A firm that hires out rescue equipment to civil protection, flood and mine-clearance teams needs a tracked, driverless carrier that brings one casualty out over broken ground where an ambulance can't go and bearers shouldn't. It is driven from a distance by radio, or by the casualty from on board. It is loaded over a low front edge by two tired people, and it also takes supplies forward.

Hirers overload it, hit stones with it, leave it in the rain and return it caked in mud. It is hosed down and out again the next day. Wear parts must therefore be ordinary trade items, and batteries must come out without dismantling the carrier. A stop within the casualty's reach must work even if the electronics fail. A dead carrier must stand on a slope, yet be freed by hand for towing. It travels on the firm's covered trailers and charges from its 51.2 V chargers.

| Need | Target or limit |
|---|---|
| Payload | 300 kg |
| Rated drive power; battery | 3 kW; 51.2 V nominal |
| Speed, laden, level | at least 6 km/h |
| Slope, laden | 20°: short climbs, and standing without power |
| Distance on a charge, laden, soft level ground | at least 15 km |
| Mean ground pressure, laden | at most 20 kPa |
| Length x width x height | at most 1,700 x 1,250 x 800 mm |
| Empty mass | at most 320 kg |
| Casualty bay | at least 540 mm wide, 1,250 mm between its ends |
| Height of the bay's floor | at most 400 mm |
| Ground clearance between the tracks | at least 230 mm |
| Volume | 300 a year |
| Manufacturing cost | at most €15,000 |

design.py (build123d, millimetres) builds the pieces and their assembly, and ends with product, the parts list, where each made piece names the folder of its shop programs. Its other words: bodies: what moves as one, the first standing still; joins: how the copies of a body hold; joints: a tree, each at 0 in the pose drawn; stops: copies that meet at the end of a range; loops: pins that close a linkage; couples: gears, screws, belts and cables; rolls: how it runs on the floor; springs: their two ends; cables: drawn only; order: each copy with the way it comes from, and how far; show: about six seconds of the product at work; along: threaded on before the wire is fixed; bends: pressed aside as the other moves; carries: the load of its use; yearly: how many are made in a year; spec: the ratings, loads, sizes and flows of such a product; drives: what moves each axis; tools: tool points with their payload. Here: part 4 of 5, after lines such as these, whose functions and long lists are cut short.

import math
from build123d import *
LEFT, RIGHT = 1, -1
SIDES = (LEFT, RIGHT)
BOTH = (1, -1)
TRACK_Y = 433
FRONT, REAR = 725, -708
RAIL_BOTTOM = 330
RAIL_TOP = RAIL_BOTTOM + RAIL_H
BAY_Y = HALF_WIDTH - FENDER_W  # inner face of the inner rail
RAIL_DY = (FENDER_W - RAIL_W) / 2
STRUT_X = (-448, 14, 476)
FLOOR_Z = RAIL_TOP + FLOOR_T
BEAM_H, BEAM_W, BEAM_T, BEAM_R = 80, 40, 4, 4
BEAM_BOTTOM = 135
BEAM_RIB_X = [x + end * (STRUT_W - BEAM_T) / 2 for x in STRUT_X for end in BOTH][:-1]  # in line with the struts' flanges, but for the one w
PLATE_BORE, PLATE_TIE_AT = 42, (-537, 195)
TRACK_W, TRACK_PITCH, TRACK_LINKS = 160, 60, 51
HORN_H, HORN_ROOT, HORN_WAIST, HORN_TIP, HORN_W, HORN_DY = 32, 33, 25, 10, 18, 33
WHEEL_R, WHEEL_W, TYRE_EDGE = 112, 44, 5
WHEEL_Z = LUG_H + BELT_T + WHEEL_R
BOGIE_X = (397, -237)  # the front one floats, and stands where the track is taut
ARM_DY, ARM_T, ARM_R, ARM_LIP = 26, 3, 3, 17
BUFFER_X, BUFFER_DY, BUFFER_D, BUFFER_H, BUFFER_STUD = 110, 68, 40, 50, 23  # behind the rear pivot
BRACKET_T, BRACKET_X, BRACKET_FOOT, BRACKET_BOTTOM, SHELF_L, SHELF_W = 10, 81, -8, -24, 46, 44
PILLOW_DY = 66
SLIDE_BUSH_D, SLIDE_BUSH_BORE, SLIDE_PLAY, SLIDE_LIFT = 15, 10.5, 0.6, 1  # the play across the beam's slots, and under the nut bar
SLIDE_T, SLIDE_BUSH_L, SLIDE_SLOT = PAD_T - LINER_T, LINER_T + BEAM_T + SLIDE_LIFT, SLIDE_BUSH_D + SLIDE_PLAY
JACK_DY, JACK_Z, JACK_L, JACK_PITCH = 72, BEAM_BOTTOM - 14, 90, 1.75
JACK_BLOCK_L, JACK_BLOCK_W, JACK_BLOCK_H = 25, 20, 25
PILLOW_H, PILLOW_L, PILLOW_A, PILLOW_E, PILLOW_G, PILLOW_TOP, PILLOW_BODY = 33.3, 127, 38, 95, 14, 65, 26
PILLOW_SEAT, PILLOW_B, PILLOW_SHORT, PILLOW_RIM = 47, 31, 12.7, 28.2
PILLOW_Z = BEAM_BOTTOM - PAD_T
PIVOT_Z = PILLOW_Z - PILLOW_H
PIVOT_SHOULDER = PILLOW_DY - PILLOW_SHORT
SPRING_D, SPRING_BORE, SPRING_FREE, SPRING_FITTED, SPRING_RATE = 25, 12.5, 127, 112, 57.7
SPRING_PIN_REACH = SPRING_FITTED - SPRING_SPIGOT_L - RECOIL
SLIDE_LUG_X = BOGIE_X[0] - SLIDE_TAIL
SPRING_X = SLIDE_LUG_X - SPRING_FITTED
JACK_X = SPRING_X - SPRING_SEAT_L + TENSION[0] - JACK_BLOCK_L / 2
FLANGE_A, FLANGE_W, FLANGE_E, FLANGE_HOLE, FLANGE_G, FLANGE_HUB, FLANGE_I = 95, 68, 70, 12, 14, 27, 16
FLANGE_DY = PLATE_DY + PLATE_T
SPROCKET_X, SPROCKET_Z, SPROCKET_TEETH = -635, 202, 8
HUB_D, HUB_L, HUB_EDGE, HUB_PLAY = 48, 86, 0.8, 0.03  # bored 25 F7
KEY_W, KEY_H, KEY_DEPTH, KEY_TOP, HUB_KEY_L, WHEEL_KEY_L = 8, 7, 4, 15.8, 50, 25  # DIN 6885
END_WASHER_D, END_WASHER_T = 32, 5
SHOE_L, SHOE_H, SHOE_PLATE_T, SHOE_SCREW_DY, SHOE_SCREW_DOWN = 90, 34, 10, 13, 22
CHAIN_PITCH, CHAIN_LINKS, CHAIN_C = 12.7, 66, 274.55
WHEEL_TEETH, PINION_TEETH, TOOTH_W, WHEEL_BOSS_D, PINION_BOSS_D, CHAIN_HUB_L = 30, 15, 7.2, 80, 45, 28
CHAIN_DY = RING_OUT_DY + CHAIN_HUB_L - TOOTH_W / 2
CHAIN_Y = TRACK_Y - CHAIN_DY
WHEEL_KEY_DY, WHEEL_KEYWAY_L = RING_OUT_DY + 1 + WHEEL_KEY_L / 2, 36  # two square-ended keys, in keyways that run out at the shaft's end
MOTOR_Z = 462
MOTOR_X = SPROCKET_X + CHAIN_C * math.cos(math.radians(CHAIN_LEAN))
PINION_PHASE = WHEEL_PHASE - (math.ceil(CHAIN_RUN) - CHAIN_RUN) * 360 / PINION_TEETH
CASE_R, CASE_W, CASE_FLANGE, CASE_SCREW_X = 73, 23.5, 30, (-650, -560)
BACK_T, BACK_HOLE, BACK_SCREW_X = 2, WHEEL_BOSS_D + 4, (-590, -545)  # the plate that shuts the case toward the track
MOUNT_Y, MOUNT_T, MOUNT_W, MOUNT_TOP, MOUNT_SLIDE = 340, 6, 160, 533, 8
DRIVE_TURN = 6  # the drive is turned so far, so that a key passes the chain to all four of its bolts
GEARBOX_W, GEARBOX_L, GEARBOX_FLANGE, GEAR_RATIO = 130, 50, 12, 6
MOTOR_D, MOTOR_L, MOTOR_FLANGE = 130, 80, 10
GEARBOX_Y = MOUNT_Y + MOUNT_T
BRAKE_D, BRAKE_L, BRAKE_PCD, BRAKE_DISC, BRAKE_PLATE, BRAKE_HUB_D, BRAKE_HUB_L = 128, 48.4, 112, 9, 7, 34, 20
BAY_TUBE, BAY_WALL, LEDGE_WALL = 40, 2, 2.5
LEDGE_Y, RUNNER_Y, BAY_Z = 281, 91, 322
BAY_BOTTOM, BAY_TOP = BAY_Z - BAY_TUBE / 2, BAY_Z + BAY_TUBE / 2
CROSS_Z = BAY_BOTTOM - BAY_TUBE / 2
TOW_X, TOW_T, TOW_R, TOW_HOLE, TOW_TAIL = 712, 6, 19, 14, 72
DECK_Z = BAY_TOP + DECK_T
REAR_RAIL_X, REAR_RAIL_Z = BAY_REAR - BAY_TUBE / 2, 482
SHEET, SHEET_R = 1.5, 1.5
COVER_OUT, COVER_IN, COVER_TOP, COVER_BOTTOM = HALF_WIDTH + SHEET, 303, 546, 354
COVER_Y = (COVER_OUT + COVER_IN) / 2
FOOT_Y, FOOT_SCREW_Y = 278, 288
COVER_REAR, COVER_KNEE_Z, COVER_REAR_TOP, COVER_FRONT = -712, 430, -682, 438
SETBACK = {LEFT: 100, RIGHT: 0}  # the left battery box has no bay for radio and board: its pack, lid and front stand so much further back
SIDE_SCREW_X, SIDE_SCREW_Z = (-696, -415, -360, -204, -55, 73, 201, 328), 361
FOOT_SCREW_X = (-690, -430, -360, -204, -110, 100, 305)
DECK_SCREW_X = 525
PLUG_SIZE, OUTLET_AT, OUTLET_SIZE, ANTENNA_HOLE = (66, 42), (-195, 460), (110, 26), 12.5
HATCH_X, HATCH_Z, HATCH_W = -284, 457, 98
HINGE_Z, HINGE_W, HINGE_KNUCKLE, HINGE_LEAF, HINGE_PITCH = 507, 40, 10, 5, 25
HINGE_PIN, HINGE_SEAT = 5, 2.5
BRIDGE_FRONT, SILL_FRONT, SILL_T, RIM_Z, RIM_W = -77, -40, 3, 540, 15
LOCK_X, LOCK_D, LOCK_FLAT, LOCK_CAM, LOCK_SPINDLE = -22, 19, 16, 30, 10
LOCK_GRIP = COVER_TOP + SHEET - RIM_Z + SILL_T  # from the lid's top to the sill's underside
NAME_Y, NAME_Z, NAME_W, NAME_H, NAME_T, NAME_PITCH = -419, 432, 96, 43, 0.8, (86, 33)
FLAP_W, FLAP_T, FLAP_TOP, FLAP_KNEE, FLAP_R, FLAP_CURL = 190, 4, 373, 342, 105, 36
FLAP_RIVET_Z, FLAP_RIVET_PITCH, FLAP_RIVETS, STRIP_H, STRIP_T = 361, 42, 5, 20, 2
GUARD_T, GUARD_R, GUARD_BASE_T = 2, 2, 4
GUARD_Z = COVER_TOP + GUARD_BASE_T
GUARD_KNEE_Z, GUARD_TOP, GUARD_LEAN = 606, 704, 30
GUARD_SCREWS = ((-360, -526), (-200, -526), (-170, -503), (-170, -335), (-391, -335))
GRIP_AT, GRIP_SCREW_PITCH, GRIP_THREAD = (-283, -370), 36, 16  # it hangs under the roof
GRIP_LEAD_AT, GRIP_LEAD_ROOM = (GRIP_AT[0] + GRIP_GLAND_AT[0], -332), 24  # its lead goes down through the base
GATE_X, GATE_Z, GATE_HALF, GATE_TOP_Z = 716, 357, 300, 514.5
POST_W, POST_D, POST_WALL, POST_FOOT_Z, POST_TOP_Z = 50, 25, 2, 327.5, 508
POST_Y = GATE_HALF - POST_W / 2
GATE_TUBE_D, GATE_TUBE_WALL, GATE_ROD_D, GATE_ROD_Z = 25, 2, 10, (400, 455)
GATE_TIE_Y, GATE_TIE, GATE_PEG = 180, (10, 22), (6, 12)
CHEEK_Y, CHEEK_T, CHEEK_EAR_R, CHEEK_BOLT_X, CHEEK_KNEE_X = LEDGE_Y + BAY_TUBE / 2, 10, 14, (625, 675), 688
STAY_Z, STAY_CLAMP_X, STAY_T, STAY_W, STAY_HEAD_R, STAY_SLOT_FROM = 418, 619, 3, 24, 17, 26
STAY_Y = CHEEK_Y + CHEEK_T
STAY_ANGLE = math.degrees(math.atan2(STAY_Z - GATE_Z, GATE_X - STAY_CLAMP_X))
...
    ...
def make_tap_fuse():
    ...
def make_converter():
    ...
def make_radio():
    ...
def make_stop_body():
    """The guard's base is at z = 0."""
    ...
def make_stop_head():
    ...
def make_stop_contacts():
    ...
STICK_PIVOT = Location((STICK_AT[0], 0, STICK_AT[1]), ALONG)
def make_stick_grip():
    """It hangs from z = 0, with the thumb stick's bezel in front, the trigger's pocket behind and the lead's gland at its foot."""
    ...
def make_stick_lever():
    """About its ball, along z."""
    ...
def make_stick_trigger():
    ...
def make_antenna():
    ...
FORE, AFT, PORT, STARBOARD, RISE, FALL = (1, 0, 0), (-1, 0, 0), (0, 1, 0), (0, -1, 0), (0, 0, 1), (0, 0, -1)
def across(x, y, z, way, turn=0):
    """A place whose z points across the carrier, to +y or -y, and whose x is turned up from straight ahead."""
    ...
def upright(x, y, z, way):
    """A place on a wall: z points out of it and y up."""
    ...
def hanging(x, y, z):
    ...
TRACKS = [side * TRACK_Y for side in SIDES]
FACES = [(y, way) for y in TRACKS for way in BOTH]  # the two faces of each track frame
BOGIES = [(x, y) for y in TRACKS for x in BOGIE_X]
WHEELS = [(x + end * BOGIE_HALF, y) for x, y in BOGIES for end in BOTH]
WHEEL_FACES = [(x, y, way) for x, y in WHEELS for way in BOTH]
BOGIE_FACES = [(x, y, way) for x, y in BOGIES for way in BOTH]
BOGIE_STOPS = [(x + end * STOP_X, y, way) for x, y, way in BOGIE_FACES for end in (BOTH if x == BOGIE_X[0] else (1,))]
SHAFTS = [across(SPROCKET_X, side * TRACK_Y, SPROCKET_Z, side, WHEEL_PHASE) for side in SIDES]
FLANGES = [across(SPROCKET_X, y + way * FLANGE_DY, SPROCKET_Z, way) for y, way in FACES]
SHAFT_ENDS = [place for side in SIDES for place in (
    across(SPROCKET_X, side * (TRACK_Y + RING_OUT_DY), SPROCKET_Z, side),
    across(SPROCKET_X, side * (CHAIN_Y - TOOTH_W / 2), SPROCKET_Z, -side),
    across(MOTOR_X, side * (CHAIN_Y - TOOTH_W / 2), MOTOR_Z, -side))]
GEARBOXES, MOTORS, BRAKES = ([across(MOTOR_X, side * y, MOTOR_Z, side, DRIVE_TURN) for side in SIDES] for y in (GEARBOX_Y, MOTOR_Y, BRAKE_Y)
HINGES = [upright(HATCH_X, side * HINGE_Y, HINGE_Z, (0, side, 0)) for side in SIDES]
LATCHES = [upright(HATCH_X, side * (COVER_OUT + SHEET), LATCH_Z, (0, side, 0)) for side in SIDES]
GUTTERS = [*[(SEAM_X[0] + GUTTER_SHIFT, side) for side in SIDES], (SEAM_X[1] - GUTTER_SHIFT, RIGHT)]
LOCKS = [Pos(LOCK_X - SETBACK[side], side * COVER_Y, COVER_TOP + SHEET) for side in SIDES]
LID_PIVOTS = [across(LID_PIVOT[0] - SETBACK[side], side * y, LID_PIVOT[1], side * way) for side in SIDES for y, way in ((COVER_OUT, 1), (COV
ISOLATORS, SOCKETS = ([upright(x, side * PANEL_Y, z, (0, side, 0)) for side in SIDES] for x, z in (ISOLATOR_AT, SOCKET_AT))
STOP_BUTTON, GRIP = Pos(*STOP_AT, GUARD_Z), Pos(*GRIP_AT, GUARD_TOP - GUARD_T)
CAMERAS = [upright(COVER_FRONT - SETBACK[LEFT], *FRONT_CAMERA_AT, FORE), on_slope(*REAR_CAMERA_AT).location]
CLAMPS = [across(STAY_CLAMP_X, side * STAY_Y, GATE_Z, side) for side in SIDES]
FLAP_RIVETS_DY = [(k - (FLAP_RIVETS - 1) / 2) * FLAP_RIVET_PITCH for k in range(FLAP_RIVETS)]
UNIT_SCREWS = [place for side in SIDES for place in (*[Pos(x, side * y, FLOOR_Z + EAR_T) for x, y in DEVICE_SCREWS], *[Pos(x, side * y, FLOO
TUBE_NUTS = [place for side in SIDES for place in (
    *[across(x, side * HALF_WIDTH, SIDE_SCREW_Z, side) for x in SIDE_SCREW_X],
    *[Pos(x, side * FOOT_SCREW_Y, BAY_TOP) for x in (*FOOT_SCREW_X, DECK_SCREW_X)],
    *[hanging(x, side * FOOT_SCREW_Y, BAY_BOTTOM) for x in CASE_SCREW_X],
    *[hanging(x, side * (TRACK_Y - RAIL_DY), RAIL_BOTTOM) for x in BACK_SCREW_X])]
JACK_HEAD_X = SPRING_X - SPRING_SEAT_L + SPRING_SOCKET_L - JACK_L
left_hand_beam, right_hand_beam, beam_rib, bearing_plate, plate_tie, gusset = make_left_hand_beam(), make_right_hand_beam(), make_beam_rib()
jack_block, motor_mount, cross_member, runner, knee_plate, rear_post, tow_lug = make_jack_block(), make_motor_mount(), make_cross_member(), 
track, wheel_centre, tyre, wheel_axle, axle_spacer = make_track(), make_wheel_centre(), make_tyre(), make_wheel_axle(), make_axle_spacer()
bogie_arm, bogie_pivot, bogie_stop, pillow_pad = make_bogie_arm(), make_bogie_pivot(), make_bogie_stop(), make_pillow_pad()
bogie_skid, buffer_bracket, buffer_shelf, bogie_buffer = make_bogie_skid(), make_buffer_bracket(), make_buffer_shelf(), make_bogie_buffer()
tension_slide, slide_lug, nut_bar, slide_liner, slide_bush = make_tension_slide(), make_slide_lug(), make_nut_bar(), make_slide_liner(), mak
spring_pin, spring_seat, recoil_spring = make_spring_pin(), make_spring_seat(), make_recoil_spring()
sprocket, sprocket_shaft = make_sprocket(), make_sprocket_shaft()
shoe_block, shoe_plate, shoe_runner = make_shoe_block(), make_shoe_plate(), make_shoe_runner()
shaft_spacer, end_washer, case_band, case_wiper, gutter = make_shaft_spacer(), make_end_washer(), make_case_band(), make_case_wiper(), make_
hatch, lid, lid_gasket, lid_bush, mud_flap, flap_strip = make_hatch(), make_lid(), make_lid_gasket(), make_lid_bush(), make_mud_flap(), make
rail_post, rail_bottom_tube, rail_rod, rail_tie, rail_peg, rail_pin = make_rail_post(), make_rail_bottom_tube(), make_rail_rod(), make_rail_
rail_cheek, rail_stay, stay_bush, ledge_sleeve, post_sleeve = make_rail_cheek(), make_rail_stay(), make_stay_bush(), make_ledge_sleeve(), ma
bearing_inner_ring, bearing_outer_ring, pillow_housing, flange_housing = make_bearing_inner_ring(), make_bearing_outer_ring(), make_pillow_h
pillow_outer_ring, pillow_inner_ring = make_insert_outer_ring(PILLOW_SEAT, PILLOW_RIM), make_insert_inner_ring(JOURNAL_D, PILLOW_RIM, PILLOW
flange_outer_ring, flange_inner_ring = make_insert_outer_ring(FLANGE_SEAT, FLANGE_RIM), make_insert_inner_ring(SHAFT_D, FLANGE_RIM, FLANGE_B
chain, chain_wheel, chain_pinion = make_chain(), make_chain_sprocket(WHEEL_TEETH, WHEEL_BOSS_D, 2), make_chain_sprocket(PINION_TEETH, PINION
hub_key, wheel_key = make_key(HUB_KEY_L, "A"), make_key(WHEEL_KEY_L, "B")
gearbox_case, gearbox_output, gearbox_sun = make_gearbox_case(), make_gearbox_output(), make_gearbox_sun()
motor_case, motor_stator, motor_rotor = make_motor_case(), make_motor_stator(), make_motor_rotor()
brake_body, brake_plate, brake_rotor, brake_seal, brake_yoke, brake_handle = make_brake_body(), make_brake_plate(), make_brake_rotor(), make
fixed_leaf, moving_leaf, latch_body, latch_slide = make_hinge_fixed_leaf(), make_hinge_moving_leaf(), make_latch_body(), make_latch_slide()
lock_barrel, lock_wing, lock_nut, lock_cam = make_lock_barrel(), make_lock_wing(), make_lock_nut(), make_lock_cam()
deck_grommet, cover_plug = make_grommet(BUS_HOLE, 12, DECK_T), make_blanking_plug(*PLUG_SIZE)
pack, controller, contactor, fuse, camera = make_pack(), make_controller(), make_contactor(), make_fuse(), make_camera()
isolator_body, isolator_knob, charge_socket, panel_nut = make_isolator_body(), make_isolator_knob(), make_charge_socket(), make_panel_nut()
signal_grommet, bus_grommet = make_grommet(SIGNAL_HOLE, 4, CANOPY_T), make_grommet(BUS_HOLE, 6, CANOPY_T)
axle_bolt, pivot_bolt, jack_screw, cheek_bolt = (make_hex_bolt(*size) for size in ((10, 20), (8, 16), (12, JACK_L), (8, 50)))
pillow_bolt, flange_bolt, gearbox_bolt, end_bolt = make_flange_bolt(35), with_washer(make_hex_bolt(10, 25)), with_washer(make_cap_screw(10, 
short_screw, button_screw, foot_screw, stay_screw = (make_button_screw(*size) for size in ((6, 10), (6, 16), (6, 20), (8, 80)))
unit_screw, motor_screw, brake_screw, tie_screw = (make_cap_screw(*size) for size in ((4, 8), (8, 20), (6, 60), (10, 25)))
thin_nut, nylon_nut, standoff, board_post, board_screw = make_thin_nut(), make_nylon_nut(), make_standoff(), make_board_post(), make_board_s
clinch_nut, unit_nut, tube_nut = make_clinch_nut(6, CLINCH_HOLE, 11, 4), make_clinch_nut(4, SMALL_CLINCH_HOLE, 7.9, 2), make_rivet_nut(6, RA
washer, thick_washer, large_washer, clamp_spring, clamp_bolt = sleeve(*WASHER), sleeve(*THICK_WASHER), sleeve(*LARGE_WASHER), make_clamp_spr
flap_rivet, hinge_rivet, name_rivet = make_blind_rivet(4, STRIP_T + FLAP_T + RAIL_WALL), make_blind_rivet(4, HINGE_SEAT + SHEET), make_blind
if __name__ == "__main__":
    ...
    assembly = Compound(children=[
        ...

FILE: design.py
        *[hanging(x, y, RAIL_TOP) * unit_nut for side in SIDES for x, y in UNIT_NUTS[side]],  # Unit nut
        *[Location((x, y, RAIL_TOP)) * standoff for x, y in BOARD_SCREWS],  # Standoff
        *[Location((MOTOR_X, side * (MOUNT_Y + MOUNT_T / 2), MOTOR_Z)) * motor_mount for side in SIDES],  # Motor mount
        *[Location((x, 0, CROSS_Z), 90) * cross_member for x in (STRUT_X[2], STRUT_X[0])],  # End cross member
        Location((STRUT_X[1], 0, CROSS_Z), 90) * cross_member,  # Middle cross member-1
        *[Location((x, side * (CHEEK_Y + BAY_Y) / 2, BAY_BOTTOM)) * knee_plate for side in SIDES for x in STRUT_X],  # Knee plate
        Location((LEDGE_X, LEDGE_Y, BAY_Z)) * make_left_ledge(),  # Left ledge-1
        Location((LEDGE_X, -LEDGE_Y, BAY_Z)) * make_right_ledge(),  # Right ledge-1
        Location((RUNNER_X, RUNNER_Y, BAY_Z)) * runner,  # Left runner-1
        Location((RUNNER_X, -RUNNER_Y, BAY_Z)) * runner,  # Right runner-1
        Location((BUS_X, 0, 0)) * make_cable_duct(),  # Cable duct-1
        *[Location((TOW_X, side * RUNNER_Y + way * (BAY_TUBE + TOW_T) / 2, BAY_Z)) * tow_lug for side in SIDES for way in BOTH],  # Tow lug
        Location((REAR_RAIL_X, 0, BAY_Z), 90) * make_rear_sill(),  # Rear sill-1
        *[Location((REAR_RAIL_X, side * LEDGE_Y, (BAY_Z + REAR_RAIL_Z - BAY_TUBE) / 2), ALONG) * rear_post for side in SIDES],  # Rear post
        Location((REAR_RAIL_X, 0, (BAY_Z + REAR_RAIL_Z) / 2), ALONG) * make_rear_middle_post(),  # Rear middle post-1
        Location((REAR_RAIL_X, 0, REAR_RAIL_Z), 90) * make_rear_top_bar(),  # Rear top bar-1
        *[place * tube_nut for place in TUBE_NUTS],  # Tube nut
        Location((0, 0, BAY_TOP)) * make_deck(),  # Deck-1
        *[Location((DECK_SCREW_X, side * FOOT_SCREW_Y, DECK_Z)) * button_screw for side in SIDES],  # Deck screw
        *[Location((x, y, DECK_Z)) * deck_grommet for x, y in GROMMETS],  # Deck grommet

        *[Location((0, y, 0)) * track for y in TRACKS],  # Track
        *[across(PLATE_TIE_AT[0], y, PLATE_TIE_AT[1], 1) * plate_tie for y in TRACKS],  # Plate tie
        *[across(PLATE_TIE_AT[0], y + way * FLANGE_DY, PLATE_TIE_AT[1], way) * tie_screw for y, way in FACES],  # Tie screw
        *[across(x, y, PIVOT_Z, 1) * bogie_pivot for x, y in BOGIES],  # Bogie pivot
        *[Location((x, y + way * ARM_DY, PIVOT_Z), 90 - 90 * way) * bogie_arm for x, y, way in BOGIE_FACES],  # Bogie arm
        *[Location((x, y, PIVOT_Z)) * bogie_skid for x, y in BOGIES],  # Bogie skid
        *[Location((x, y + way * ARM_DY, PIVOT_Z), 90 - 90 * way) * bogie_stop for x, y, way in BOGIE_STOPS],  # Bogie stop
        *[Location((BOGIE_X[1] - BRACKET_X, y + way * ARM_DY, PIVOT_Z), 90 - 90 * way) * buffer_bracket for y, way in FACES],  # Buffer bracket
        *[Location((BOGIE_X[1] - BRACKET_X - BRACKET_T / 2, y + way * BUFFER_DY, BEAM_BOTTOM - BUFFER_H)) * buffer_shelf for y, way in FACES],  # Buffer shelf
        *[Location((BOGIE_X[1] - BUFFER_X, y + way * BUFFER_DY, BEAM_BOTTOM)) * bogie_buffer for y, way in FACES],  # Bogie buffer
        *[Location((BOGIE_X[1] - BUFFER_X, y + way * BUFFER_DY, BEAM_BOTTOM + BEAM_T)) * nylon_nut for y, way in FACES],  # Buffer nut
        *[across(x, y, WHEEL_Z, 1) * wheel_centre for x, y in WHEELS],  # Wheel centre
        *[across(x, y, WHEEL_Z, 1) * tyre for x, y in WHEELS],  # Tyre
        *[across(x, y, WHEEL_Z, 1) * wheel_axle for x, y in WHEELS],  # Wheel axle
        *[across(x, y + way * BEARING_SEAT, WHEEL_Z, way) * bearing_outer_ring for x, y, way in WHEEL_FACES],  # Wheel bearing outer ring
        *[across(x, y + way * BEARING_SEAT, WHEEL_Z, way) * bearing_inner_ring for x, y, way in WHEEL_FACES],  # Wheel bearing inner ring
        *[across(x, y + way * WHEEL_W / 2, WHEEL_Z, way) * axle_spacer for x, y, way in WHEEL_FACES],  # Axle spacer
        *[across(x, y + way * (ARM_DY + ARM_T), WHEEL_Z, way) * thick_washer for x, y, way in WHEEL_FACES],  # Axle washer
        *[across(x, y + way * (ARM_DY + ARM_T + THICK_WASHER[2]), WHEEL_Z, way) * axle_bolt for x, y, way in WHEEL_FACES],  # Axle bolt
        *[hanging(x, y + way * PILLOW_DY, PILLOW_Z) * pillow_housing for x, y, way in BOGIE_FACES],  # Pillow block housing
        *[across(x, y + way * PILLOW_DY, PIVOT_Z, way) * pillow_outer_ring for x, y, way in BOGIE_FACES],  # Pillow block outer ring
        *[across(x, y + way * PILLOW_DY, PIVOT_Z, way) * pillow_inner_ring for x, y, way in BOGIE_FACES],  # Pillow block inner ring
        *[across(x, y + way * (PIVOT_SHOULDER + PILLOW_B), PIVOT_Z, way) * large_washer for x, y, way in BOGIE_FACES],  # Pivot washer
        *[across(x, y + way * (PIVOT_SHOULDER + PILLOW_B + LARGE_WASHER[2]), PIVOT_Z, way) * pivot_bolt for x, y, way in BOGIE_FACES],  # Pivot bolt
        *[hanging(x + end * PILLOW_E / 2, y + way * PILLOW_DY, PILLOW_Z - PILLOW_G) * pillow_bolt for x, y, way in BOGIE_FACES for end in BOTH],  # Pillow bolt
        *[Location((x, y + way * PILLOW_DY, BEAM_BOTTOM + BEAM_T + (SLIDE_LIFT if x == BOGIE_X[0] else 0))) * nut_bar for x, y, way in BOGIE_FACES],  # Nut bar
        *[Location((BOGIE_X[1], y + way * PILLOW_DY, PILLOW_Z)) * pillow_pad for y, way in FACES],  # Pillow pad
        *[Location((BOGIE_X[0], y + way * PILLOW_DY, PILLOW_Z)) * tension_slide for y, way in FACES],  # Tension slide
        *[Location((BOGIE_X[0], y + way * PILLOW_DY, PILLOW_Z + SLIDE_T)) * slide_liner for y, way in FACES],  # Slide liner
        *[Location((BOGIE_X[0] + end * PILLOW_E / 2, y + way * PILLOW_DY, PILLOW_Z + SLIDE_T)) * slide_bush for y, way in FACES for end in BOTH],  # Slide bush
        *[Location((SLIDE_LUG_X, y + way * JACK_DY, PILLOW_Z)) * slide_lug for y, way in FACES],  # Slide lug
        *[upright(SLIDE_LUG_X - SPRING_PIN_REACH, y + way * JACK_DY, JACK_Z, FORE) * spring_pin for y, way in FACES],  # Spring pin
        *[upright(SPRING_X, y + way * JACK_DY, JACK_Z, FORE) * recoil_spring for y, way in FACES],  # Recoil spring
        *[upright(SPRING_X, y + way * JACK_DY, JACK_Z, FORE) * spring_seat for y, way in FACES],  # Spring seat
        *[upright(JACK_HEAD_X, y + way * JACK_DY, JACK_Z, AFT) * jack_screw for y, way in FACES],  # Jack screw
        *[upright(JACK_X - JACK_BLOCK_L / 2, y + way * JACK_DY, JACK_Z, AFT) * thin_nut for y, way in FACES],  # Jack nut

        *[place * sprocket for place in SHAFTS],  # Sprocket
        *[place * sprocket_shaft for place in SHAFTS],  # Sprocket shaft
        *[place * hub_key for place in SHAFTS],  # Hub key
        *[place * Location((0, 0, -WHEEL_KEY_DY), 90 - 90 * way) * wheel_key for place in SHAFTS for way in BOTH],  # Chain wheel key
        *[across(SPROCKET_X, y + way * HUB_L / 2, SPROCKET_Z, way) * shaft_spacer for y, way in FACES],  # Shaft spacer
        *[place * flange_housing for place in FLANGES],  # Flange unit housing
        *[place * Pos(0, 0, FLANGE_I) * flange_outer_ring for place in FLANGES],  # Flange unit outer ring
        *[place * Pos(0, 0, FLANGE_I) * flange_inner_ring for place in FLANGES],  # Flange unit inner ring
        *[place * Pos(x, y, FLANGE_G) * flange_bolt for place in FLANGES for x, y in grid((0, 0), (FLANGE_E, FLANGE_E))],  # Flange unit bolt
        *[place * Pos(0, 0, -CHAIN_DY) * chain_wheel for place in SHAFTS],  # Chain wheel
        *[across(MOTOR_X, side * CHAIN_Y, MOTOR_Z, side, PINION_PHASE) * chain_pinion for side in SIDES],  # Chain pinion
        *[Location((SPROCKET_X, side * CHAIN_Y, SPROCKET_Z)) * chain for side in SIDES],  # Chain
        *[place * end_washer for place in SHAFT_ENDS],  # End washer
        *[place * Pos(0, 0, END_WASHER_T) * end_bolt for place in SHAFT_ENDS],  # End bolt
        Location((SPROCKET_X, COVER_IN, SPROCKET_Z)) * make_left_chain_case(),  # Left chain case-1
        Location((SPROCKET_X, -COVER_IN, SPROCKET_Z)) * make_right_chain_case(),  # Right chain case-1
        *[Location((SPROCKET_X, side * (COVER_IN + SHEET + CASE_W / 2), SPROCKET_Z)) * case_band for side in SIDES],  # Case band
        *[hanging(x, side * FOOT_SCREW_Y, BAY_BOTTOM - SHEET) * button_screw for side in SIDES for x in CASE_SCREW_X],  # Case screw
        Location((SPROCKET_X, BAY_Y, SPROCKET_Z)) * make_left_case_back(),  # Left case back-1
        Location((SPROCKET_X, -BAY_Y, SPROCKET_Z)) * make_right_case_back(),  # Right case back-1
        *[hanging(x, side * (TRACK_Y - RAIL_DY), RAIL_BOTTOM - BACK_T) * button_screw for side in SIDES for x in BACK_SCREW_X],  # Back screw
        *[across(SPROCKET_X, side * BAY_Y, SPROCKET_Z, -side) * case_wiper for side in SIDES],  # Case wiper
        *[Location((REAR, y, RAIL_BOTTOM)) * shoe_block for y in TRACKS],  # Shoe block
        *[Location((REAR, y, RAIL_BOTTOM)) * shoe_plate for y in TRACKS],  # Shoe plate
        *[Location((SPROCKET_X, y + way * HORN_DY, SPROCKET_Z)) * shoe_runner for y, way in FACES],  # Shoe runner
        *[upright(REAR - SHOE_PLATE_T, y + way * SHOE_SCREW_DY, RAIL_BOTTOM - SHOE_SCREW_DOWN, AFT) * tie_screw for y, way in FACES],  # Shoe screw

        *[place * gearbox_case for place in GEARBOXES],  # Gearbox case
        *[across(MOTOR_X, side * GEARBOX_Y, MOTOR_Z, side, PINION_PHASE) * gearbox_output for side in SIDES],  # Gearbox output
        *[place * gearbox_sun for place in GEARBOXES],  # Gearbox sun
        *[across(MOTOR_X, side * MOUNT_Y, MOTOR_Z, -side, DRIVE_TURN) * Pos(bolt) * gearbox_bolt for side in SIDES for bolt in DRIVE_BOLTS],  # Gearbox bolt
        *[place * motor_case for place in MOTORS],  # Motor case
        *[place * motor_stator for place in MOTORS],  # Motor stator
        *[place * motor_rotor for place in MOTORS],  # Motor rotor
        *[place * Pos(bolt.X, bolt.Y, MOTOR_FLANGE) * motor_screw for place in MOTORS for bolt in DRIVE_BOLTS],  # Motor screw
        *[place * brake_body for place in BRAKES],  # Brake body
        *[place * brake_plate for place in BRAKES],  # Brake plate
        *[place * brake_rotor for place in BRAKES],  # Brake rotor
        *[place * brake_seal for place in BRAKES],  # Brake seal
        *[place * brake_yoke for place in BRAKES],  # Brake yoke
        *[place * brake_handle for place in BRAKES],  # Brake handle
        *[place * Pos(screw.X, screw.Y, BRAKE_L) * brake_screw for place in BRAKES for screw in BRAKE_SCREWS],  # Brake screw

        *[Location((PACK_AT[0] - SETBACK[side], side * PACK_AT[1], FLOOR_Z)) * pack for side in SIDES],  # Battery pack
        *[Location((x, side * y, FLOOR_Z + EAR_T)) * short_screw for side in SIDES for x, y in PACK_SCREWS[side]],  # Pack screw
        *[Location((CONTROLLER_AT[0], side * CONTROLLER_AT[1], FLOOR_Z)) * controller for side in SIDES],  # Motor controller
        *[Location((CONTACTOR_AT[0], side * CONTACTOR_AT[1], FLOOR_Z), 90 - 90 * side) * contactor for side in SIDES],  # Contactor
        *[Location((FUSE_AT[0], side * FUSE_AT[1], FLOOR_Z)) * fuse for side in SIDES],  # Fuse
        Location((PANEL_X, PANEL_Y, FLOOR_Z)) * make_left_switch_panel(),  # Left switch panel-1
        Location((PANEL_X, -PANEL_Y, FLOOR_Z)) * make_right_switch_panel(),  # Right switch panel-1
        *[place * unit_screw for place in UNIT_SCREWS],  # Unit screw
        *[place * isolator_body for place in ISOLATORS],  # Isolator switch body
        *[place * isolator_knob for place in ISOLATORS],  # Isolator switch knob
        *[place * panel_nut for place in ISOLATORS],  # Isolator switch nut
        *[place * charge_socket for place in SOCKETS],  # Charge socket
        *[place * Pos(0, 0, -PANEL_T - SWITCH_NUT_H) * panel_nut for place in SOCKETS],  # Charge socket nut
        Location((*TAP_FUSE_AT, FLOOR_Z)) * make_tap_fuse(),  # Converter fuse-1
        Location((*CONVERTER_AT, FLOOR_Z)) * make_converter(),  # Converter-1
        Location((*RADIO_AT, FLOOR_Z)) * make_radio(),  # Radio unit-1
        *[Location((x, y, FLOOR_Z + EAR_T)) * unit_screw for x, y in CONTROL_SCREWS],  # Control screw
        Location((*BOARD_AT, BOARD_Z)) * make_control_board(),  # Control board-1
        *[Location((x, y, BOARD_Z + BOARD_T)) * board_post for x, y in BOARD_SCREWS],  # Board post
        Location((*BOARD_AT, FLOOR_Z)) * make_board_gasket(),  # Board gasket-1
        Location((*BOARD_AT, CANOPY_Z)) * make_board_cover(),  # Board cover-1
        *[Location((*BOARD_AT, CANOPY_TOP)) * Pos(BOARD_PLUGS[plug]) * signal_grommet for plug in SIGNAL_PLUGS],  # Signal grommet
        *[Location((*BOARD_AT, CANOPY_TOP)) * Pos(BOARD_PLUGS[plug]) * bus_grommet for plug in BUS_PLUGS],  # Bus grommet
        *[Location((x, y, CANOPY_TOP)) * board_screw for x, y in BOARD_SCREWS],  # Board screw
        *[place * camera for place in CAMERAS],  # Camera
        *[place * hanging(end * CAMERA_PITCH / 2, 0, -SHEET) * unit_nut for place in CAMERAS for end in BOTH],  # Camera nut
        *[place * Pos(end * CAMERA_PITCH / 2, 0, EAR_T) * unit_screw for place in CAMERAS for end in BOTH],  # Camera screw
        STOP_BUTTON * make_stop_body(),  # Stop button body-1
        STOP_BUTTON * make_stop_head(),  # Stop button head-1
        STOP_BUTTON * Pos(0, 0, -GUARD_BASE_T - SWITCH_NUT_H) * panel_nut,  # Stop button nut-1
        STOP_BUTTON * make_stop_contacts(),  # Stop button contacts-1

        Location((0, 0, 0)) * make_left_motor_cover(),  # Left motor cover-1
        Location((0, 0, 0)) * make_right_motor_cover(),  # Right motor cover-1
        Location((0, 0, 0)) * make_left_end_plate(),  # Left end plate-1
        Location((0, 0, 0)) * make_right_end_plate(),  # Right end plate-1
        *[across(MOTOR_X, side * COVER_IN, MOTOR_Z, -side) * cover_plug for side in SIDES],  # Cover plug

        Location((0, 0, 0)) * make_left_middle_cover(),  # Left middle cover-1
        Location((0, 0, 0)) * make_right_middle_cover(),  # Right middle cover-1
        across(OUTLET_AT[0], -COVER_IN, OUTLET_AT[1], 1, 90) * make_blanking_plug(*OUTLET_SIZE),  # Outlet plug-1
        *[Location((x, side * COVER_Y, COVER_TOP - SHEET)) * gutter for x, side in GUTTERS],  # Gutter
        *[Location((HATCH_X, side * (COVER_OUT + SHEET / 2), HATCH_Z)) * hatch for side in SIDES],  # Hatch
        *[place * fixed_leaf for place in HINGES],  # Hinge fixed leaf
        *[place * moving_leaf for place in HINGES],  # Hinge moving leaf
        *[place * Pos(x, y, HINGE_SEAT - HINGE_LEAF - SHEET * (y > 0)) * hinge_rivet for place in HINGES for x, y in grid((0, 0), (HINGE_PITCH, HINGE_PITCH))],  # Hinge rivet
        *[place * latch_body for place in LATCHES],  # Latch body
        *[place * latch_slide for place in LATCHES],  # Latch slide
        Location((0, 0, 0)) * make_left_battery_box(),  # Left battery box-1
        Location((0, 0, 0)) * make_right_battery_box(),  # Right battery box-1
        Location((-SETBACK[LEFT], 0, 0)) * make_left_front_plate(),  # Left front plate-1
        Location((0, 0, 0)) * make_right_front_plate(),  # Right front plate-1
        Location((0, COVER_Y, 0)) * make_sill_gutter(),  # Sill gutter-1
        Location((BRIDGE_FRONT, -COVER_Y, RIM_Z)) * make_lid_sill(),  # Lid sill-1
        upright(COVER_FRONT, NAME_Y, NAME_Z, FORE) * make_name_plate(),  # Name plate-1
        *[upright(COVER_FRONT + NAME_T, y, z, FORE) * name_rivet for y, z in NAME_RIVETS],  # Name rivet
        *[across(x, side * COVER_OUT, SIDE_SCREW_Z, side) * button_screw for side in SIDES for x in SIDE_SCREW_X],  # Side screw
        *[Location((x, side * FOOT_SCREW_Y, DECK_Z + SHEET)) * foot_screw for side in SIDES for x in FOOT_SCREW_X],  # Foot screw
        *[Location((-SETBACK[side], side * COVER_Y, 0)) * lid for side in SIDES],  # Lid
        *[Location((-SETBACK[side], side * COVER_Y, COVER_TOP)) * lid_gasket for side in SIDES],  # Lid gasket
        *[place * Pos(0, 0, -SHEET) * Rot(180, 0, 0) * clinch_nut for place in LID_PIVOTS],  # Lid nut
        *[place * lid_bush for place in LID_PIVOTS],  # Lid bush
        *[place * Pos(0, 0, LID_BUSH_L + LID_BUSH_FLANGE[1]) * short_screw for place in LID_PIVOTS],  # Lid screw
        *[place * lock_barrel for place in LOCKS],  # Lock barrel
        *[place * lock_wing for place in LOCKS],  # Lock wing
        *[place * lock_nut for place in LOCKS],  # Lock nut
        *[place * lock_cam for place in LOCKS],  # Lock cam
        *[Location((FRONT, y, 0)) * mud_flap for y in TRACKS],  # Mud flap
        *[Location((FRONT + FLAP_T, y, FLAP_RIVET_Z)) * flap_strip for y in TRACKS],  # Flap strip
        *[upright(FRONT + FLAP_T + STRIP_T, y + dy, FLAP_RIVET_Z, FORE) * flap_rivet for y in TRACKS for dy in FLAP_RIVETS_DY],  # Flap rivet

        Location((0, 0, 0)) * make_guard_base(),  # Guard base-1
        Location((0, 0, 0)) * make_guard_wall(),  # Guard wall-1
        Location((0, 0, 0)) * make_guard_hood(),  # Guard hood-1
        *[hanging(x, y, COVER_TOP - SHEET) * clinch_nut for x, y in GUARD_SCREWS],  # Guard nut
        *[Location((x, y, GUARD_Z)) * short_screw for x, y in GUARD_SCREWS],  # Guard screw
        GRIP * make_stick_grip(),  # Joystick grip-1
        GRIP * STICK_PIVOT * make_stick_lever(),  # Joystick lever-1
        GRIP * make_stick_trigger(),  # Joystick trigger-1
        *[Location((x, y, GUARD_TOP)) * button_screw for x, y in GRIP_SCREWS],  # Joystick screw
        Location((*GRIP_LEAD_AT, GUARD_Z)) * make_grommet(SIGNAL_HOLE, 4, GUARD_BASE_T),  # Guard grommet-1
        Location((*ANTENNA_AT, COVER_TOP)) * make_antenna(),  # Antenna-1
        hanging(*ANTENNA_AT, COVER_TOP - SHEET) * thin_nut,  # Antenna nut-1

        *[Location((GATE_X, side * POST_Y, GATE_Z)) * rail_post for side in SIDES],  # Rail post
        *[across(GATE_X, side * GATE_HALF, STAY_Z, -side) * post_sleeve for side in SIDES],  # Post sleeve
        Location((GATE_X, 0, GATE_Z)) * make_rail_middle_post(),  # Rail middle post-1
        across(GATE_X, -GATE_HALF, GATE_TOP_Z, 1) * make_rail_top_tube(),  # Rail top tube-1
        *[across(GATE_X, side * POST_W / 2, GATE_Z, side) * rail_bottom_tube for side in SIDES],  # Rail bottom tube
        *[across(GATE_X, side * POST_W / 2, z, side) * rail_rod for side in SIDES for z in GATE_ROD_Z],  # Rail rod
        *[Location((GATE_X, side * GATE_TIE_Y, sum(GATE_ROD_Z) / 2)) * rail_tie for side in SIDES],  # Rail tie
        *[Location((GATE_X, side * GATE_TIE_Y, GATE_ROD_Z[1] + GATE_ROD_D / 2)) * rail_peg for side in SIDES],  # Rail peg
        *[across(GATE_X, side * (GATE_HALF - POST_W), GATE_Z, side) * rail_pin for side in SIDES],  # Rail pin
        *[Location((GATE_X, side * (CHEEK_Y + CHEEK_T / 2), GATE_Z)) * rail_cheek for side in SIDES],  # Rail cheek
        *[across(x, side * CHEEK_Y, BAY_Z, -side) * ledge_sleeve for side in SIDES for x in CHEEK_BOLT_X],  # Ledge sleeve
        *[across(x, side * (CHEEK_Y - BAY_TUBE), BAY_Z, -side) * washer for side in SIDES for x in CHEEK_BOLT_X],  # Cheek washer
        *[across(x, side * (CHEEK_Y - BAY_TUBE - WASHER[2]), BAY_Z, -side) * cheek_bolt for side in SIDES for x in CHEEK_BOLT_X],  # Cheek bolt
        *[Location((GATE_X, side * (STAY_Y + STAY_T / 2), STAY_Z), (0, -STAY_ANGLE, 0)) * rail_stay for side in SIDES],  # Rail stay
        *[across(GATE_X, side * (STAY_Y + STAY_BUSH_L), STAY_Z, -side) * stay_bush for side in SIDES],  # Stay bush
        *[across(GATE_X, side * (STAY_Y + STAY_BUSH_L), STAY_Z, side) * stay_screw for side in SIDES],  # Stay screw
        *[across(GATE_X, side * (GATE_HALF - POST_W), STAY_Z, -side) * large_washer for side in SIDES],  # Stay washer
        *[across(GATE_X, side * (GATE_HALF - POST_W - LARGE_WASHER[2]), STAY_Z, -side) * nylon_nut for side in SIDES],  # Stay nut
        *[place * Pos(0, 0, STAY_T) * large_washer for place in CLAMPS],  # Clamp washer
        *[place * Pos(0, 0, STAY_T + LARGE_WASHER[2]) * clamp_spring for place in CLAMPS],  # Clamp spring
        *[place * clamp_bolt for place in CLAMPS],  # Clamp bolt
    ])


# ---------------------------------------------------------------- the product

TAN, BLACK = "#ab9574 paint", "#1d1d1f paint"
S235, S355, DC01, C45, FREE_CUTTING = "mild steel S235", "structural steel S355", "steel DC01", "steel C45", "free-cutting steel 11SMnPb30"
A356, ALUMINIUM, STAINLESS, RUBBER_SHEET, FOAM, ACETAL = "aluminium A356", "aluminium 5052-H32", "stainless steel 304", "rubber EPDM", "foam", "acetal (POM)"
HAND = {LEFT: "left", RIGHT: "right"}
LOCKED = "with locking patch"
TRACK = f"endless rubber track {TRACK_W} x {TRACK_PITCH} x {TRACK_LINKS}, with two rows of drive horns"
PITCH = {3: 0.5, 4: 0.7, 6: 1, 8: 1.25, 10: 1.5, 12: 1.75}


def made(material, finish, *names, folder=None):
    return {name: {"folder": folder or name.lower().replace(" ", "_").replace("-", "_"), "material": material, "finish": finish} for name in names}


def both_hands(*names):
    return [f"{HAND[side].capitalize()} {name}" for name in names for side in SIDES]


def standard(code, *names, **more):
    return {name: {"bought": code, **more} for name in names}


def unit(sold_as, *parts):
    """The parts of one bought unit: name, material, finish, grams and any threads."""
    return {name: {"bought": sold_as, "material": material, "finish": finish, "grams": grams, **({"threads": list(threads)} if threads else {})} for name, material, finish, grams, *threads in parts}


def thread(male, d, start, end, at=(0, 0), pitch=None):
    x, y = tuple(at)[:2]
    return {"male": male, "d": d, "pitch": pitch or PITCH[d], "from": [x, y, start], "to": [x, y, end]}


def m10_bolts(sold_as, name, reach, grams):
    return unit(f"{sold_as}, class 8.8, zinc plated, {LOCKED}", (name, "steel, class 8.8", "zinc steel", grams, thread(True, 10, -3, -reach)))


def rivet_nuts(name, d, grams):
    depth, length = RIVET_NUT[d]
    return standard(f"blind rivet nut M{d}, small countersunk head, sheet 1-3, steel", name, material="steel", finish="zinc steel", grams=grams, set=True, threads=[thread(False, d, length - depth, -depth)])


def grommets(sold_as, name, grams):
    return standard(sold_as, name, material="rubber", finish="black rubber", grams=grams, flexible=True)


PIECES = {
    **made(S235, TAN, *both_hands("outer rail", "inner rail", "floor", "ledge"), "Rear bar", "Front bar", "Tie", "Strut", "Left-hand beam", "Right-hand beam", "Beam rib", "Bearing plate", "Plate tie", "Gusset", "Jack block", "Shoe block", "Motor mount",
           "Cable duct", "Knee plate", "Ledge sleeve", "Tow lug", "Rear sill", "Rear post", "Rear middle post", "Rear top bar", "Pillow pad", "Tension slide", "Slide lug", "Spring pin", "Nut bar",
           "Rail post", "Post sleeve", "Rail middle post", "Rail top tube", "Rail bottom tube", "Rail rod", "Rail tie", "Rail peg", "Rail pin", "Rail cheek", "Rail stay", "Guard base"),
    **made(S235, TAN, *both_hands("runner"), folder="runner"), **made(S235, TAN, "End cross member", "Middle cross member", folder="cross_member"),
    **made(DC01, TAN, *both_hands("chain case", "case back", "motor cover", "end plate", "middle cover", "battery box", "front plate", "switch panel"), "Case band", "Gutter", "Sill gutter", "Hatch", "Lid sill", "Lid", "Flap strip", "Guard wall", "Guard hood"),
    **made(S235, BLACK, "Bogie pivot", "Bogie stop", "Buffer shelf"),
    **made("ductile iron", BLACK, "Sprocket"),
    **made(S355, BLACK, "Bogie arm", "Bogie skid", "Buffer bracket", "Shoe plate", "Shoe runner"),
    **made(FREE_CUTTING, "zinc steel", "Wheel axle", "Axle spacer", "Shaft spacer", "Stay bush", "Lid bush", "Slide bush"),
    **made(FREE_CUTTING, TAN, "Spring seat"),
    **made(ACETAL, "black plastic", "Slide liner"),
    **made(S235, "zinc steel", "End washer"),
    **made(C45, "bright steel", "Sprocket shaft"),
    **made(ALUMINIUM, TAN, "Deck"),
    **made(A356, BLACK, "Wheel centre"),
    **made("rubber NR", "black rubber", "Tyre"),
    **made(RUBBER_SHEET, "#34373d rubber", "Mud flap"),
    **made("rubber NBR", "black rubber", "Case wiper"),
    **made(FOAM, "black rubber", "Lid gasket", "Board gasket"),
    **made("ABS", "dark grey plastic", "Board cover"),
    **made(STAINLESS, "stainless steel", "Name plate"),
    **made("FR4", "green plastic", "Control board"),
    **standard(TRACK, "Track", material="rubber", finish="black rubber", grams=11000, flexible=True),
    **unit("ball bearing 6204-2RS, 20 x 47 x 14, sealed on both sides", ("Wheel bearing outer ring", "bearing steel 100Cr6", "bright steel", 72), ("Wheel bearing inner ring", "bearing steel 100Cr6", "bright steel", 35)),
    **unit(f"polyurethane buffer {BUFFER_D} x {BUFFER_H}, 70 Shore A, 150 N/mm, stud M8 x {BUFFER_STUD}", ("Bogie buffer", "TPU", "#d6b11c plastic", 95, thread(True, 8, 0, BUFFER_STUD))),
    **unit(f"die spring ISO 10243, heavy load, {SPRING_D} x {SPRING_BORE}, {SPRING_FREE} mm free, {SPRING_RATE} N/mm, powder coated", ("Recoil spring", "spring steel", TAN, 185)),
    **unit("UCP204 pillow block bearing, bore 20, sealed", ("Pillow block housing", "cast iron", "#2f7a62 paint", 500),
           ("Pillow block outer ring", "bearing steel 100Cr6", "blackened steel", 88), ("Pillow block inner ring", "bearing steel 100Cr6", "bright steel", 72)),
    **unit("UCF205 four-bolt flange bearing, bore 25, sealed", ("Flange unit housing", "cast iron", BLACK, 640),
           ("Flange unit outer ring", "bearing steel 100Cr6", "bright steel", 105), ("Flange unit inner ring", "bearing steel 100Cr6", "bright steel", 86)),
    **unit(f"roller chain 08B-1, simplex, {CHAIN_LINKS} pitches, with connecting link", ("Chain", "steel", "grey steel", 590)),
    **unit(f"sprocket 08B-1, {WHEEL_TEETH} teeth, finish-bored 25, two keyways 8, hub faced to {CHAIN_HUB_L}", ("Chain wheel", C45, "steel", 1320)),
    **unit(f"sprocket 08B-1, {PINION_TEETH} teeth, bore 25, keyway 8", ("Chain pinion", C45, "steel", 303)),
    **unit(f"key DIN 6885 A, 8 x 7 x {HUB_KEY_L}", ("Hub key", C45, "bright steel", 21)),
    **unit(f"key DIN 6885 B, 8 x 7 x {WHEEL_KEY_L}", ("Chain wheel key", C45, "bright steel", 11)),
    **unit(f"flat planetary gearbox {GEAR_RATIO}:1, one stage, 130 flange, 120 N m, sealed",
           ("Gearbox case", "steel", "black paint", 2700, *[thread(False, 10, 0, GEARBOX_FLANGE, at) for at in DRIVE_BOLTS], *[thread(False, 8, GEARBOX_L, GEARBOX_L - GEARBOX_FLANGE, at) for at in DRIVE_BOLTS]),
           ("Gearbox output", "case-hardening steel 16MnCr5", "bright steel", 1400, thread(False, 8, PINION_END + 0.3, PINION_END + 0.3 + END_THREAD)), ("Gearbox sun", "case-hardening steel 16MnCr5", "bright steel", 150)),
    **unit("flat brushless motor 48 V 1.5 kW for 60 min (S2), finned, 3000 rpm, 4.8 N m, 14.4 N m peak, IP65, with Hall sensors and thermistor",
           ("Motor case", "aluminium, with a steel rear face", "black paint", 1700, *[thread(False, 6, MOTOR_L, MOTOR_L - MOTOR_FLANGE, at) for at in BRAKE_SCREWS]),
           ("Motor stator", "electrical steel and copper", "copper", 2200), ("Motor rotor", "steel and magnets", "bright steel", 1500)),
    **unit("spring-applied motor brake 16 N m, 24 V 30 W, bore 19, IP65, with a latching hand release and its switch",
           ("Brake body", S235, "zinc steel", 1740), ("Brake plate", S235, "grey steel", 626), ("Brake rotor", "steel hub, aluminium disc with linings", "black linings", 255),
           ("Brake seal", "rubber NBR", "black rubber", 15), ("Brake yoke", S235, "zinc steel", 90), ("Brake handle", S235, "black paint", 50)),
    **unit("battery pack LiFePO4 51.2 V 50 Ah, IP67, with protection board, thermistor and fused charge port", ("Battery pack", "steel case", "#2b3340 paint", 20000)),
    **unit("brushless motor controller 48 V 120 A, isolated CAN, IP66, with terminal boots and brake and contactor outputs", ("Motor controller", "aluminium", "aluminium", 1000)),
    **unit("contactor 80 V 150 A, 24 V coil, sealed, with a 470 ohm precharge resistor across its studs", ("Contactor", "PA6-GF30", "black plastic", 330)),
    **unit("fuse 125 A 80 V in covered holder, IP66", ("Fuse", "PA6-GF30", "dark grey plastic", 120)),
    **unit("fuse 5 A 80 V in covered holder, IP66", ("Converter fuse", "PA6-GF30", "dark grey plastic", 18)),
    **unit("battery isolator switch 60 V 150 A, IP67, 22 mm panel hole", ("Isolator switch body", "PA6-GF30", "black plastic", 150, thread(True, SWITCH_D, 0, 10, pitch=1.5)),
           ("Isolator switch knob", "PA6", "red plastic", 12), ("Isolator switch nut", "PA6", "grey plastic", 4, thread(False, SWITCH_D, 0, SWITCH_NUT_H, pitch=1.5))),
    **unit("charging socket 60 V 20 A, keyed, IP67, 22 mm panel hole", ("Charge socket", "PA6", "black plastic", 25, thread(True, SWITCH_D, -0.5, -SOCKET_DEPTH, pitch=1.5)),
           ("Charge socket nut", "PA6", "grey plastic", 4, thread(False, SWITCH_D, 0, SWITCH_NUT_H, pitch=1.5))),
    **unit("DC converter 36-75 V to 24 V 5 A, isolated, potted", ("Converter", "aluminium", "aluminium", 120)),
    **unit("radio and video link 24 V 12 W, IP66, two camera inputs", ("Radio unit", "aluminium", "dark grey paint", 240)),
    **unit("wide-angle vehicle camera 150 degrees, 12 V 1 W, IP67", ("Camera", "aluminium", "black paint", 70)),
    **unit("puck antenna 2.4 GHz, M12 stud", ("Antenna", "ABS", "black plastic", 40, thread(True, 12, 0, -12))),
    **unit("emergency stop switch, 22 mm hole, 40 mm head, twist release, 2 NC in a sealed block, IP67", ("Stop button body", "PA6", "black plastic", 14, thread(True, SWITCH_D, -0.5, -13, pitch=1.5)), ("Stop button head", "PA6", "red plastic", 14),
           ("Stop button nut", "PA6", "grey plastic", 4, thread(False, SWITCH_D, 0, SWITCH_NUT_H, pitch=1.5)), ("Stop button contacts", "PA6", "grey plastic", 36)),
    **unit("fixed-grip Hall thumb joystick 3.3 V, two axes with two crossed channels each, spring centred, with a sprung dead-man trigger (1 NO, 1 NC), two M6 inserts, IP67",
           ("Joystick grip", "PA6-GF30", "#1e2738 plastic", 190, *[thread(False, 6, 0, -GRIP_THREAD, at) for at in grid((0, 0), (GRIP_SCREW_PITCH, 0))]),
           ("Joystick lever", "PA6-GF30", "black plastic", 5), ("Joystick trigger", "PA6-GF30", "black plastic", 10)),
    **unit("friction hinge 40 x 40, 0.5 N m, offset leaf", ("Hinge fixed leaf", "zinc", "black paint", 38), ("Hinge moving leaf", "zinc", "black paint", 26)),
    **unit("snap-in slide latch 28 x 42, spring loaded", ("Latch body", "PA6", "black plastic", 7), ("Latch slide", "PA6", "black plastic", 4)),
    **unit(f"quarter-turn wing lock {LOCK_D}, grip {LOCK_GRIP}, ramped cam {LOCK_CAM}", ("Lock barrel", "zinc", TAN, 26, thread(True, LOCK_D, -0.5, 0.1 - LOCK_GRIP, pitch=1)), ("Lock wing", "zinc", TAN, 30),
           ("Lock nut", "steel", "zinc steel", 7, thread(False, LOCK_D, -SHEET, -SHEET - 4, pitch=1)), ("Lock cam", "steel", "zinc steel", 22)),
    **grommets("slit push-in cable grommet, 18 mm hole, 12 mm bore, 4 mm panel", "Deck grommet", 1.5),
    **grommets("slit push-in sealing grommet IP65, 16 mm hole, 4 mm cable, 2 mm panel", "Signal grommet", 1.6),
    **grommets("slit push-in sealing grommet IP65, 16 mm hole, 4 mm cable, 4 mm panel", "Guard grommet", 2),
    **grommets("slit push-in sealing grommet IP65, 18 mm hole, 6 mm cable, 2 mm panel", "Bus grommet", 1.9),
    **grommets("push-in blanking grommet, 66 x 42 hole, 1.5 mm panel", "Cover plug", 6),
    **grommets("push-in blanking grommet, 110 x 26 hole, 1.5 mm panel", "Outlet plug", 8),
    **m10_bolts("hex flange bolt M10 x 35, DIN 6921", "Pillow bolt", 35, 35.2),
    **m10_bolts("hex screw M10 x 25 with captive washer, ISO 10644", "Flange unit bolt", 23, 30.3), **m10_bolts("socket cap screw M10 x 20 with captive washer", "Gearbox bolt", 18, 29.2),
    **standard(f"ISO7380 M6x10 {LOCKED}", "Pack screw", "Lid screw", "Guard screw", finish="zinc steel"),
    **standard(f"ISO7380 M6x16 {LOCKED}", "Deck screw", "Case screw", "Back screw", "Side screw", "Joystick screw", finish="zinc steel"),
    **standard(f"ISO7380 M6x20 {LOCKED}", "Foot screw", finish="zinc steel"),
    **standard(f"ISO4762 M4x8 {LOCKED}", "Unit screw", "Control screw", "Camera screw", finish="zinc steel"),
    **standard(f"ISO4762 M8x20 {LOCKED}", "Motor screw"), **standard(f"ISO4762 M6x60 {LOCKED}", "Brake screw"), **standard(f"ISO4762 M10x25 {LOCKED}", "Tie screw", "Shoe screw"),
    **standard(f"ISO4017 M8x16 {LOCKED}", "Pivot bolt"), **standard(f"ISO10642 M8x20 {LOCKED}", "End bolt", finish="zinc steel"),
    **unit(f"shoulder screw {SHOULDER_D} x {SHOULDER_L}, M6 x {SHOULDER_THREAD}, class 12.9, {LOCKED}", ("Clamp bolt", "steel, class 12.9", "zinc steel", 11, thread(True, 6, 0, -SHOULDER_THREAD))),
    **unit("stack of 7 disc springs DIN 2093 B 16, in series, 7.35 free, 410 N at 5", ("Clamp spring", "stainless spring steel 301", "stainless steel", 4.9)),
    **standard(f"ISO4017 M10x20 {LOCKED}", "Axle bolt"), **standard(f"ISO4017 M8x50 {LOCKED}", "Cheek bolt"), **standard("ISO7089 M8", "Cheek washer"),
    **standard("CLINCH M6", "Floor nut", "Lid nut", "Guard nut"), **standard("CLINCH M4", "Unit nut", "Camera nut"), **rivet_nuts("Tube nut", 6, 3.4),
    **standard(f"ISO4017 M12x{JACK_L}", "Jack screw", material="steel", finish=BLACK), **standard("ISO4035 M12", "Jack nut", material="steel", finish=BLACK), **standard("ISO4035 M12", "Antenna nut"),
    **standard("ISO7380 M8x80", "Stay screw", finish="zinc steel"), **standard("ISO7040 M8", "Stay nut", "Buffer nut"), **standard("ISO7045 M3x6 with sealing ring", "Board screw"),
    **unit("blind press-in standoff M3, 12 long, steel", ("Standoff", "steel", "zinc steel", 1.1, thread(False, 3, BOARD_STANDOFF, BOARD_STANDOFF - STANDOFF_THREAD))),
    **unit("hexagon spacer M3, 25 long, with a stud of 6, brass", ("Board post", "brass", "brass", 5.6, thread(True, 3, -0.75, -POST_STUD), thread(False, 3, CANOPY_POST, CANOPY_POST - POST_STUD))),
    **unit("thick washer DIN 7349 M10, 25 x 4, black zinc", ("Axle washer", "steel", "blackened steel", 12.7)),
    **standard("large or penny washer ISO7093 M8, 24 x 2, zinc steel", "Pivot washer", "Clamp washer", material="steel", finish="zinc steel", grams=6.2),
    **standard("large or penny washer ISO7093 M8, 24 x 2, painted", "Stay washer", material="steel", finish=TAN, grams=6.2),
    **standard("closed-end blind rivet 4 x 12, dome head", "Flap rivet", material="aluminium", finish="aluminium", grams=0.9, set=True),
    **standard("closed-end blind rivet 4 x 8, dome head", "Hinge rivet", material="aluminium", finish="black paint", grams=0.7, set=True),
    **standard("closed-end blind rivet 3 x 6, dome head", "Name rivet", material="aluminium", finish="aluminium", grams=0.3, set=True),
}

BODIES, JOINS, JOINTS, STOPS, LOOPS, COUPLES, DRIVES, BENDS, SPRINGS = {"frame": ["Deck-1"]}, [], [], [], [], [], [], [], []


def batch(name, index, count=1):
    """The copies of a piece that belong to one side, bogie or wheel."""
    return [f"{name}-{index * count + k + 1}" for k in range(count)]


def nth(name, index):
    return f"{name}-{index + 1}"


def sided(name, side):
    return f"{HAND[side].capitalize()} {name}-1"


def join(kind, base, *others):
    JOINS.extend([other, base, kind] for other in others)


def joint(name, kind, on, copies, at, axis, **more):
    BODIES[name] = list(copies)
    JOINTS.append({"name": name, "type": kind, "on": on, "moves": name, "at": list(at), "axis": list(axis), **more})


def put(copies, way=None, travel=0, **more):
    return {"put": [copies] if isinstance(copies, str) else list(copies), **({"from": list(way), "travel": travel} if way else {}), **more}


def group(name, *steps):
    return {"group": name, "steps": list(steps)}


def toward(way):
    return (0, way, 0)


def track_frame(i, side):
    """Welds one track frame; gives the steps of its assembly."""
    outer, inner, floor_sheet, mount = sided("outer rail", side), sided("inner rail", side), sided("floor", side), nth("Motor mount", i)
    bars, ties, gussets = [nth("Rear bar", i), nth("Front bar", i)], batch("Tie", i, 3), batch("Gusset", i, 4)
    nuts = batch("Floor nut", i, 4) + [nth("Unit nut", i * len(UNIT_NUTS[LEFT]) + k) for k in range(len(UNIT_NUTS[side]))]
    standoffs = batch("Standoff", 0, 4) if side == RIGHT else []
    steps = [group(f"{HAND[side]} floor", put(floor_sheet), put(nuts + standoffs, FALL, 20)), put(outer), put(ties, toward(-side), 20), put(inner, toward(-side), 20), put(bars[0], AFT, 40), put(bars[1], FORE, 40)]
    for rail in (outer, inner):
        join("weld", rail, *bars, *ties, floor_sheet)
    for k, way in enumerate(BOTH):
        struts, beam_copy = batch("Strut", 2 * i + k, 3), nth(f"{HAND[way].capitalize()}-hand beam", i)
        plate, block, ribs = nth("Bearing plate", 2 * i + k), nth("Jack block", 2 * i + k), batch("Beam rib", 2 * i + k, len(BEAM_RIB_X))
        join("weld", outer if way == side else inner, *struts)
        join("weld", beam_copy, *struts, plate, block, gussets[k])
        join("weld", plate, gussets[k], ribs[1])
        for r, rib in enumerate(ribs):
            join("weld", rib, beam_copy, struts[r // 2])
        steps += [group(f"beam {2 * i + k + 1}", put(beam_copy), put(ribs, toward(way), 45)), put(struts, FALL, 20), put(f"@beam {2 * i + k + 1}", FALL, 100), put(plate, AFT, 20), put(gussets[k], RISE, 30), put(block, FALL, 20)]
    join("press", floor_sheet, *nuts, *standoffs)
    join("weld", mount, inner, *gussets[2:])
    join("weld", floor_sheet, *gussets[2:])
    join("weld", bars[0], nth("Shoe block", i))
    return group(f"{HAND[side]} track frame", *steps, put(f"@{HAND[side]} floor", RISE, 20), put(mount, RISE, 20), put(gussets[2:], toward(side), 40), put(nth("Shoe block", i), FALL, 20))


def bay_frame():
    """Joins the two track frames and welds the bay between them."""
    members, posts, lugs, knees = ["End cross member-2", "Middle cross member-1", "End cross member-1"], batch("Rear post", 0, 2), batch("Tow lug", 0, 4), batch("Knee plate", 0, 6)
    ledges, runners = ([sided(piece, side) for side in SIDES] for piece in ("ledge", "runner"))
    for k, member in enumerate(members):
        for i in range(2):
            strut = batch("Strut", i + 1, 3)[k]
            join("weld", member, ledges[i], runners[i], strut)
            join("weld", knees[3 * i + k], member, ledges[i], strut)
    for i in range(2):
        join("weld", posts[i], ledges[i], "Rear sill-1", "Rear top bar-1")
        join("weld", ledges[i], *batch("Ledge sleeve", i, 2))
        join("weld", runners[i], "Rear sill-1", *lugs[2 * i:2 * i + 2])
    join("weld", "Rear middle post-1", "Rear sill-1", "Rear top bar-1")
    join("weld", "Cable duct-1", *ledges, *runners)
    return [*[track_frame(i, side) for i, side in enumerate(SIDES)], put(ledges[0]), put(members, FALL, 20), put([ledges[1], *runners], RISE, 20), put(posts, AFT, 20), put("Rear sill-1", AFT, 60),
            put("Rear middle post-1", RISE, 20), put("Rear top bar-1", RISE, 20), put(lugs, FORE, 80), *[put(batch("Ledge sleeve", i, 2), toward(side), 50) for i, side in enumerate(SIDES)],
            *[put(f"@{HAND[side]} track frame", toward(side), 40) for side in SIDES], put(knees, RISE, 90), put("Cable duct-1", FALL, 60)]


def frame_fittings():
    """The rivet nuts and buffers that go into the coated frame."""
    steps, count = [], len(TUBE_NUTS) // 2
    for i, side in enumerate(SIDES):
        nuts, walls, tops = batch("Tube nut", i, count), len(SIDE_SCREW_X), count - len(CASE_SCREW_X + BACK_SCREW_X)
        join("stake", sided("outer rail", side), *nuts[:walls])
        join("stake", sided("ledge", side), *nuts[walls:-len(BACK_SCREW_X)])
        join("stake", sided("inner rail", side), *nuts[-len(BACK_SCREW_X):])
        steps += [put(nuts[:walls], toward(side), 15), put(nuts[walls:tops], RISE, 15), put(nuts[tops:], FALL, 15)]
    return [*steps, put(batch("Bogie buffer", 0, 4), FALL, 30), *[put(nth("Buffer nut", k), path=[[0, 0, BUFFER_STUD], [0, 60 * way, 0]]) for k, (y, way) in enumerate(FACES)]]


def endless_track(i, side):
    """Without tie, sprocket and bogies the frame is open below. The track's upper run goes up on edge through the gap of 90 between the beams,
    and is laid flat over them; its lower run then hangs slack, and the running gear goes in from the side, under the outer beam."""
    return [put(nth("Track", i), in_place="threaded"), put(nth("Plate tie", i), path=[[20, 0, 0], [0, 0, -76], [0, 200 * side, 0]]),
            *[put(screw, toward(way), 30) for screw, way in zip(batch("Tie screw", i, 2), BOTH)]]


def wheel(w, on, i, side):
    x, y = WHEELS[w]
    name, centre, tyre_copy, axle = f"wheel {w + 1}", nth("Wheel centre", w), nth("Tyre", w), nth("Wheel axle", w)
    outer, inner, spacers = batch("Wheel bearing outer ring", w, 2), batch("Wheel bearing inner ring", w, 2), batch("Axle spacer", w, 2)
    BODIES[on] += [axle, *inner, *spacers, *batch("Axle washer", w, 2), *batch("Axle bolt", w, 2)]
    joint(name, "hinge", on, [centre, tyre_copy, *outer], (x, y, WHEEL_Z), PORT)
    join("overmould", centre, tyre_copy)
    join("press", centre, *outer)
    COUPLES.append({"follows": name, "drive": f"{HAND[side]} track", "between": [tyre_copy, nth("Sprocket", i)], "belt": nth("Track", i)})
    tyred = put(centre), put(tyre_copy, PORT, 50)  # the tyre is moulded on its centre, not pushed on
    return group(name, *tyred, put([outer[0], inner[0]], PORT, 30), put(axle, STARBOARD, 60), put([outer[1], inner[1]], STARBOARD, 30), put(spacers[0], PORT, 20), put(spacers[1], STARBOARD, 20))
